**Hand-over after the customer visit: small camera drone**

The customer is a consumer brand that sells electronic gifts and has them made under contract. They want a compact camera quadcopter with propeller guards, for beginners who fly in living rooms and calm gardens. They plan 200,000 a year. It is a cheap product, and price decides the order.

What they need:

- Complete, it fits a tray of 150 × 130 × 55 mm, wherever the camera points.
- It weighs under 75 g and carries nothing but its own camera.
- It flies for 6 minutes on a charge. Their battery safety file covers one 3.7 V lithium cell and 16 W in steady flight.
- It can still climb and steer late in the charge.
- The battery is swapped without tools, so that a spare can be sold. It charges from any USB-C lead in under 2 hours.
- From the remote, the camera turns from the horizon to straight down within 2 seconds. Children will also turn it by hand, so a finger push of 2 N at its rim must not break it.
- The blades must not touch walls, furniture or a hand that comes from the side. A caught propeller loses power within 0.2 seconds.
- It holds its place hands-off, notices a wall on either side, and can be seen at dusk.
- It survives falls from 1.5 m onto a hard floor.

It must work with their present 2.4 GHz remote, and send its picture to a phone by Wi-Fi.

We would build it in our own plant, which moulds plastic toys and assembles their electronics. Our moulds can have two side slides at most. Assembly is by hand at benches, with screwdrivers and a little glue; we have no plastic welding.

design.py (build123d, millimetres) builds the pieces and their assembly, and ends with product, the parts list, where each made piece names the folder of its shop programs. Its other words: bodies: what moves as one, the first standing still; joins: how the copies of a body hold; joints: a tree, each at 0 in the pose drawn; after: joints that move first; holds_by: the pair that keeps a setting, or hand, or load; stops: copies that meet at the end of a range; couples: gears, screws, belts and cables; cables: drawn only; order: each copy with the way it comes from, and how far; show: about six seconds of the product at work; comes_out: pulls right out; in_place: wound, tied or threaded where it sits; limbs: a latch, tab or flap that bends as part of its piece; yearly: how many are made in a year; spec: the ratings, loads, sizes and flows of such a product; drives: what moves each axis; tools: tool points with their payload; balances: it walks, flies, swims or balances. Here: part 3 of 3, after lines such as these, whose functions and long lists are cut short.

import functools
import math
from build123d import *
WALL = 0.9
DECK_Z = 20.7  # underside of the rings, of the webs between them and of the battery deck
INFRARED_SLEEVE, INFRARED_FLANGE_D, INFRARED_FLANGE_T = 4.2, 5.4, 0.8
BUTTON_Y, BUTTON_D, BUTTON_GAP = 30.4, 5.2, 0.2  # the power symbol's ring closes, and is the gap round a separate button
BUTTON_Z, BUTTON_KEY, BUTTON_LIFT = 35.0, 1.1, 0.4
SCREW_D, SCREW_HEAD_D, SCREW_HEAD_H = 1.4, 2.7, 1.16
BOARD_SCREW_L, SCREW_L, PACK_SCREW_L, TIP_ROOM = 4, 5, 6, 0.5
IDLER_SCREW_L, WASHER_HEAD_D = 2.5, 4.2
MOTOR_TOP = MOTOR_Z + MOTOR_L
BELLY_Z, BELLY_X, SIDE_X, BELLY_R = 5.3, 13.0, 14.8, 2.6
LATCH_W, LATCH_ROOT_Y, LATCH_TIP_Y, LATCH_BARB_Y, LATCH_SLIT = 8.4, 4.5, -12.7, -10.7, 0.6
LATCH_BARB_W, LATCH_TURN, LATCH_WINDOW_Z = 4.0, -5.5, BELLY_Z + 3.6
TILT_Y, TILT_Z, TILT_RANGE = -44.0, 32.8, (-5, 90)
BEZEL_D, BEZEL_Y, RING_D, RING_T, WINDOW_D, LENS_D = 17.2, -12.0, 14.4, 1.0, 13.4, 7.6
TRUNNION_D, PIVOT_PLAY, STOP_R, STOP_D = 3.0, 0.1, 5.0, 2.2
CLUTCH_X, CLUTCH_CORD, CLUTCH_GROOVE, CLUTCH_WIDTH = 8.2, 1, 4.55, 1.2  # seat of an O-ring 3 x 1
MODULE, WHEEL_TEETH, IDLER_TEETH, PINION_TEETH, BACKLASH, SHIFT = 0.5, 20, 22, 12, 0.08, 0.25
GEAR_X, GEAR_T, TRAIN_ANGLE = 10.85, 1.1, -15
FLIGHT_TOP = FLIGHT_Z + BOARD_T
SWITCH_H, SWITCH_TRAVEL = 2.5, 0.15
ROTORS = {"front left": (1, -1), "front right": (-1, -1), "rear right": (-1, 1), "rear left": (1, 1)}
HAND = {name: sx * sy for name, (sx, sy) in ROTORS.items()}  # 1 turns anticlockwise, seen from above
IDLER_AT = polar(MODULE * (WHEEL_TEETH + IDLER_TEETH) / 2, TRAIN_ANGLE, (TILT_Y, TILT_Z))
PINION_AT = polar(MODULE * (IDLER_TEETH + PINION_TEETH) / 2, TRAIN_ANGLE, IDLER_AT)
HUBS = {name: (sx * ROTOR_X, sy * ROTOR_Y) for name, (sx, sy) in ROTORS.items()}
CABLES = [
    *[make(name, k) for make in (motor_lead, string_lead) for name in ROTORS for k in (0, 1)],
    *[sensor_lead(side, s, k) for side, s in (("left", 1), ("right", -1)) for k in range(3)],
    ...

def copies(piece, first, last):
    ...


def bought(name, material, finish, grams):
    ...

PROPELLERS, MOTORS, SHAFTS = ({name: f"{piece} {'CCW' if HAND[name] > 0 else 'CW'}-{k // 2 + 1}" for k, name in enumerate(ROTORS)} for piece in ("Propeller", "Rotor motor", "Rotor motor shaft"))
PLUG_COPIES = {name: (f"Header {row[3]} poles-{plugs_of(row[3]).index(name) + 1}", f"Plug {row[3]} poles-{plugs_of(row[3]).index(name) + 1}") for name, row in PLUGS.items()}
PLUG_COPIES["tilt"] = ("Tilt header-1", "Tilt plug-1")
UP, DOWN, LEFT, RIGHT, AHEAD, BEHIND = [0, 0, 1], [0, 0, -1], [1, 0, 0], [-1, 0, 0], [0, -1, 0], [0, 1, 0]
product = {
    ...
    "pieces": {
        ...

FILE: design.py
        "USB-C socket": bought("USB Type-C receptacle, upright, 5.5 high", "stainless steel", "stainless steel", 0.3),
        "Battery socket": bought("blade battery receptacle, 3 poles, 2 mm pitch, 10 A", "plastic", "black plastic", 0.25),
        "Battery blades": bought("blade battery header, 3 poles, 2 mm pitch, 10 A", "brass", "gold", 0.2),
        **{f"{part} {poles} poles": bought(f"PicoBlade 1.25 mm connector, {poles} poles, header and plug", "plastic", "white plastic", 0.02 * poles) for poles in (2, 3, 4) for part in ("Header", "Plug")},
        **{f"Tilt {part}": bought("JST SH 1.0 mm connector, 2 poles, header BM02B-SRSS-TB and plug SHR-02V-S-B", "plastic", "white plastic", 0.04) for part in ("header", "plug")},
        "Screw": {"bought": f"TAPPING {SCREW_D}x{SCREW_L}"},
        "Board screw": {"bought": f"TAPPING {SCREW_D}x{BOARD_SCREW_L}"},
        "Battery screw": {"bought": f"TAPPING {SCREW_D}x{PACK_SCREW_L}"},
        "Idler screw": {**bought(f"washer-head tapping screw for plastics {SCREW_D} x {IDLER_SCREW_L}, head {WASHER_HEAD_D}", "steel", "zinc steel", 0.08),
                        "threads": [{"male": True, "d": SCREW_D, "pitch": -0.45, "from": [0, 0, 0], "to": [0, 0, -IDLER_SCREW_L]}]},
        "Clutch ring": {"bought": f"ORING {TRUNNION_D:g}x{CLUTCH_CORD}"},
        "Drag ring": {"bought": f"ORING {TRUNNION_D:g}x{CLUTCH_CORD}"},
    },
    "bodies": {
        "airframe": ["Frame-1"],
        **{f"{name} rotor": [SHAFTS[name], PROPELLERS[name]] for name in ROTORS},
        "camera": ["Camera pod front-1", "Camera pod back-1", "Front camera-1", "Front camera lens-1", "Lens window-1", "Bezel ring-1", "Screw-1", "Screw-2", "Clutch ring-1", "Tilt wheel-1"],
        "button": ["Power button-1", "Power switch plunger-1"],
        "idler": ["Tilt idler-1"],
        "pinion": ["Tilt pinion-1", "Tilt motor shaft-1"],
        "battery": ["Battery case-1", "Battery lid-1", "Cell pad-1", "Battery cell-1", "Cell cushion-1", "Charge board-1", "USB-C socket-1", "Battery socket-1", *copies("Battery screw", 1, 4)],
    },
    "joins": [
        ["Upper shell-1", "Frame-1", "press"],  # eight pegs, beside the six screws
        ["Icon panel-1", "Upper shell-1", "glue"],  # pressure-sensitive acrylic tape of a grade for PP
        ["Power button-1", "Power switch plunger-1", "rests"],
        *[join for k, name in enumerate(ROTORS, 1) for join in ([MOTORS[name], "Frame-1", "press"], [f"Motor cap-{k}", "Frame-1", "snap"], [PROPELLERS[name], SHAFTS[name], "press"], [f"Light string-{k}", "Frame-1", "tie"])],
        *[[copy, "Frame-1", "press"] for copy in copies("Infrared sensor", 1, 2)],
        ["Down camera-1", "Frame-1", "snap"],
        *[[copy, "Camera pod front-1", "glue"] for copy in ("Front camera-1", "Lens window-1", "Bezel ring-1")],
        ["Clutch ring-1", "Camera pod back-1", "clamp"],
        ["Clutch ring-1", "Tilt wheel-1", "press"],
        # Squeezed by 15% and laid in silicone grease, this ring drags on the right trunnion with about 2 mN m, so that the pod can't nod in the gears' play
        ["Drag ring-1", "Stop plate-1", "press"],
        ["Tilt pinion-1", "Tilt motor shaft-1", "press"],
        ["Tilt gear motor-1", "Gear plate-1", "glue"],
        *[[copy, "Flight board-1", "solder"] for copy in ("Power switch-1", "Battery blades-1", *(header for header, plug in PLUG_COPIES.values()))],
        *[["Barometer frame-1", copy, "glue"] for copy in ("Flight board-1", "Barometer foam-1")],
        ["USB-C socket-1", "Charge board-1", "solder"],
        ["Battery socket-1", "Charge board-1", "solder"],
        ["Cell pad-1", "Battery case-1", "glue"],
        *[["Battery cell-1", copy, "glue"] for copy in ("Cell pad-1", "Cell cushion-1")],
    ],

    "joints": [
        *[{"name": f"{name} rotor", "type": "hinge", "on": "airframe", "moves": f"{name} rotor", "at": [*HUBS[name], MOTOR_TOP], "axis": UP} for name in ROTORS],
        {"name": "camera tilt", "type": "hinge", "on": "airframe", "moves": "camera", "at": [0, TILT_Y, TILT_Z], "axis": LEFT, "range": list(TILT_RANGE), "holds_by": ["Drag ring-1", "Camera pod back-1"]},
        {"name": "tilt idler", "type": "hinge", "on": "airframe", "moves": "idler", "at": [GEAR_X, *IDLER_AT], "axis": LEFT},
        {"name": "tilt pinion", "type": "hinge", "on": "airframe", "moves": "pinion", "at": [GEAR_X, *PINION_AT], "axis": LEFT},
        {"name": "power button", "type": "slide", "on": "airframe", "moves": "button", "at": [0, BUTTON_Y, FLIGHT_TOP + SWITCH_H], "axis": DOWN, "range": [-BUTTON_LIFT, SWITCH_TRAVEL], "holds_by": ["Power switch plunger-1", "Power switch-1"]},
        {"name": "battery", "type": "slide", "on": "airframe", "moves": "battery", "at": [0, 20, DECK_Z], "axis": BEHIND, "range": [0, 50], "comes_out": True, "after": {"battery latch": LATCH_TURN}, "holds_by": ["Battery case-1", "Frame-1"]},
    ],
    "limbs": [
        {"name": "battery latch", "of": "Battery case-1", "box": [[-LATCH_W / 2 - 0.2, LATCH_TIP_Y - 1, BELLY_Z - 1], [LATCH_W / 2 + 0.2, LATCH_ROOT_Y - 0.5, BELLY_Z + 2.5]], "at": [0, LATCH_ROOT_Y - 0.5, BELLY_Z + WALL], "axis": LEFT, "range": [LATCH_TURN, 0]},
    ],
    "stops": [
        *[{"joint": "camera tilt", "at": end, "between": ["Camera pod back-1", "Stop plate-1"]} for end in TILT_RANGE],
        {"joint": "power button", "at": -BUTTON_LIFT, "between": ["Power button-1", "Upper shell-1"]},
        {"joint": "battery", "at": 0, "between": ["Battery lid-1", "Frame-1"]},  # they meet 0.2 further in, so that the latch always drops
    ],
    "couples": [
        {"follows": "tilt idler", "drive": "camera tilt", "ratio": -WHEEL_TEETH / IDLER_TEETH, "between": ["Tilt idler-1", "Tilt wheel-1"]},
        {"follows": "tilt pinion", "drive": "tilt idler", "ratio": -IDLER_TEETH / PINION_TEETH, "between": ["Tilt pinion-1", "Tilt idler-1"]},
    ],
    # The rotors' peak is the motor's stall torque. The tilt's peak is where the clutch slips; it has no encoder, and is timed from a stop, with the gears' play added at each reversal.
    "drives": [
        *[{"joint": f"{name} rotor", "by": [MOTORS[name], SHAFTS[name]], "rated": 0.0008, "peak": 0.0025, "speed": 258000} for name in ROTORS],
        {"joint": "camera tilt", "by": ["Tilt gear motor-1", "Tilt motor shaft-1"], "rated": 0.004, "peak": 0.008, "speed": 90},
    ],
    "tools": [{"on": "Front camera-1", "at": [0, TILT_Y + BEZEL_Y, TILT_Z], "payload_kg": 0}],
    "balances": True,
    # The power button starts the regulator, and the controller holds it on until a long press or a flat cell; off, the aircraft draws under 2 uA.
    # Each rotor motor takes 1.34 A in hover, 1.9 A flat out and 4.7 A stalled, by a low-side switch (5 A, 20 A in pulses) and a pair of leads under its wide strut.
    # No plug that passes the pod's slot bears that, so the leads are soldered into the board: red or white to plus, blue or black to the switch.
    # The motors start on a ramp. A shunt and its amplifier measure each side's pair, and the controller opens all four switches within 0.1 s of a blocked rotor.
    # The tilt motor has a bridge (1.8 A) and a 1.0 mm plug. The keyed 1.25 mm plugs have 2 poles on the light strings, 3 on the infrared sensors and 4 on the video module,
    # so plugs that fit each other's headers have one pin-out. The cameras have ribbons to the video module.
    # The strings share one low-side switch and the sensors' diodes another; each sensor's echo has its own input. The cell's thermistor returns outside the protection.
    # Inertial sensor, barometer, radio and power switch are on the flight board. A stop is a radio command that opens all four motor switches.
    "cables": CABLES,
    "order": [
        {"put": ["Frame-1"]},
        {"put": [*MOTORS.values(), *SHAFTS.values()], "from": UP, "travel": 30},
        {"put": copies("Motor cap", 1, 4), "from": UP, "travel": 20},
        *[{"put": [f"Infrared sensor-{k}"], "path": [[-s * (INFRARED_SLEEVE + 0.6), 0, 0], [0, 0, 15]]} for k, s in ((1, 1), (2, -1))],
        {"put": copies("Light string", 1, 4), "in_place": "wound"},
        {"put": ["Down camera-1"], "from": UP, "travel": 30},
        {"put": ["Video module-1"], "from": UP, "travel": 25},
        {"group": "camera", "steps": [
            {"put": ["Camera pod front-1"]},
            {"put": ["Lens window-1"], "from": AHEAD, "travel": 6},
            {"put": ["Bezel ring-1"], "from": AHEAD, "travel": 6},
            {"put": ["Front camera-1", "Front camera lens-1"], "from": BEHIND, "travel": 15},
            {"put": ["Clutch ring-1"], "from": BEHIND, "travel": 6},
            {"put": ["Camera pod back-1"], "from": BEHIND, "travel": 10},
            {"put": copies("Screw", 1, 2), "from": BEHIND, "travel": 18},
            {"put": ["Drag ring-1"], "from": RIGHT, "travel": 6},
            {"put": ["Stop plate-1"], "from": RIGHT, "travel": 10},
            {"put": ["Gear plate-1"], "from": LEFT, "travel": 24},
            {"put": ["Screw-13"], "from": RIGHT, "travel": 10},
            {"put": ["Tilt wheel-1"], "from": LEFT, "travel": 8},
            {"put": ["Tilt gear motor-1", "Tilt motor shaft-1"], "from": RIGHT, "travel": 28},
            {"put": ["Tilt pinion-1"], "from": LEFT, "travel": 6},
            {"put": ["Tilt idler-1"], "from": LEFT, "travel": 6},
            {"put": ["Idler screw-1"], "from": LEFT, "travel": 6}]},
        {"put": ["@camera"], "from": UP, "travel": 25},
        {"put": copies("Screw", 3, 4), "from": UP, "travel": 25},
        {"group": "flight controller", "steps": [
            {"put": ["Flight board-1"]},
            {"put": ["Battery blades-1"], "from": DOWN, "travel": 8},
            {"put": ["Power switch-1", "Power switch plunger-1", "Barometer frame-1", *(header for header, plug in PLUG_COPIES.values())], "from": UP, "travel": 8},
            {"put": ["Barometer foam-1"], "from": UP, "travel": 8}]},
        {"put": ["@flight controller"], "from": UP, "travel": 30},
        {"put": copies("Board screw", 1, 4), "from": UP, "travel": 25},
        {"put": [plug for header, plug in PLUG_COPIES.values()], "from": UP, "travel": 20},
        {"put": ["Nose cowl-1"], "from": UP, "travel": 30},
        {"put": copies("Screw", 11, 12), "from": DOWN, "travel": 30},
        {"group": "back", "steps": [{"put": ["Upper shell-1"]}, {"put": ["Power button-1"], "from": DOWN, "travel": 20}]},
        {"put": ["@back"], "from": UP, "travel": 30},
        {"put": copies("Screw", 5, 10), "from": DOWN, "travel": 30},
        {"put": ["Icon panel-1"], "from": UP, "travel": 8},
        {"put": list(PROPELLERS.values()), "from": UP, "travel": 25},
        {"group": "battery", "steps": [
            {"put": ["Battery case-1"]},
            {"put": ["Cell pad-1"], "from": UP, "travel": 20},
            {"put": ["Battery cell-1"], "from": UP, "travel": 20},
            {"put": ["Cell cushion-1"], "from": UP, "travel": 10},
            {"put": ["Charge board-1"], "from": UP, "travel": 10},
            {"put": ["USB-C socket-1", "Battery socket-1"], "from": UP, "travel": 8},
            {"put": ["Battery lid-1"], "from": UP, "travel": 10},
            {"put": copies("Battery screw", 1, 4), "from": UP, "travel": 12}]},
        {"put": ["@battery"], "from": BEHIND, "travel": 72},
    ],
    "show": [
        {"light": True, "seconds": 0.5},
        {"move": {f"{name} rotor": 1440 * HAND[name] for name in ROTORS}, "seconds": 1.5, "steady": True},
        {"move": {"camera tilt": 90, **{f"{name} rotor": 3600 * HAND[name] for name in ROTORS}}, "seconds": 2, "steady": True},
        {"move": {"camera tilt": 0, **{f"{name} rotor": 5760 * HAND[name] for name in ROTORS}}, "seconds": 2, "steady": True},
    ],
    "spec": {"size": [136, 110, 47], "grams": 65, "volts": 3.7, "watts": 16, "run_hours": 0.1},  # watts and hours are the customer's limits
}
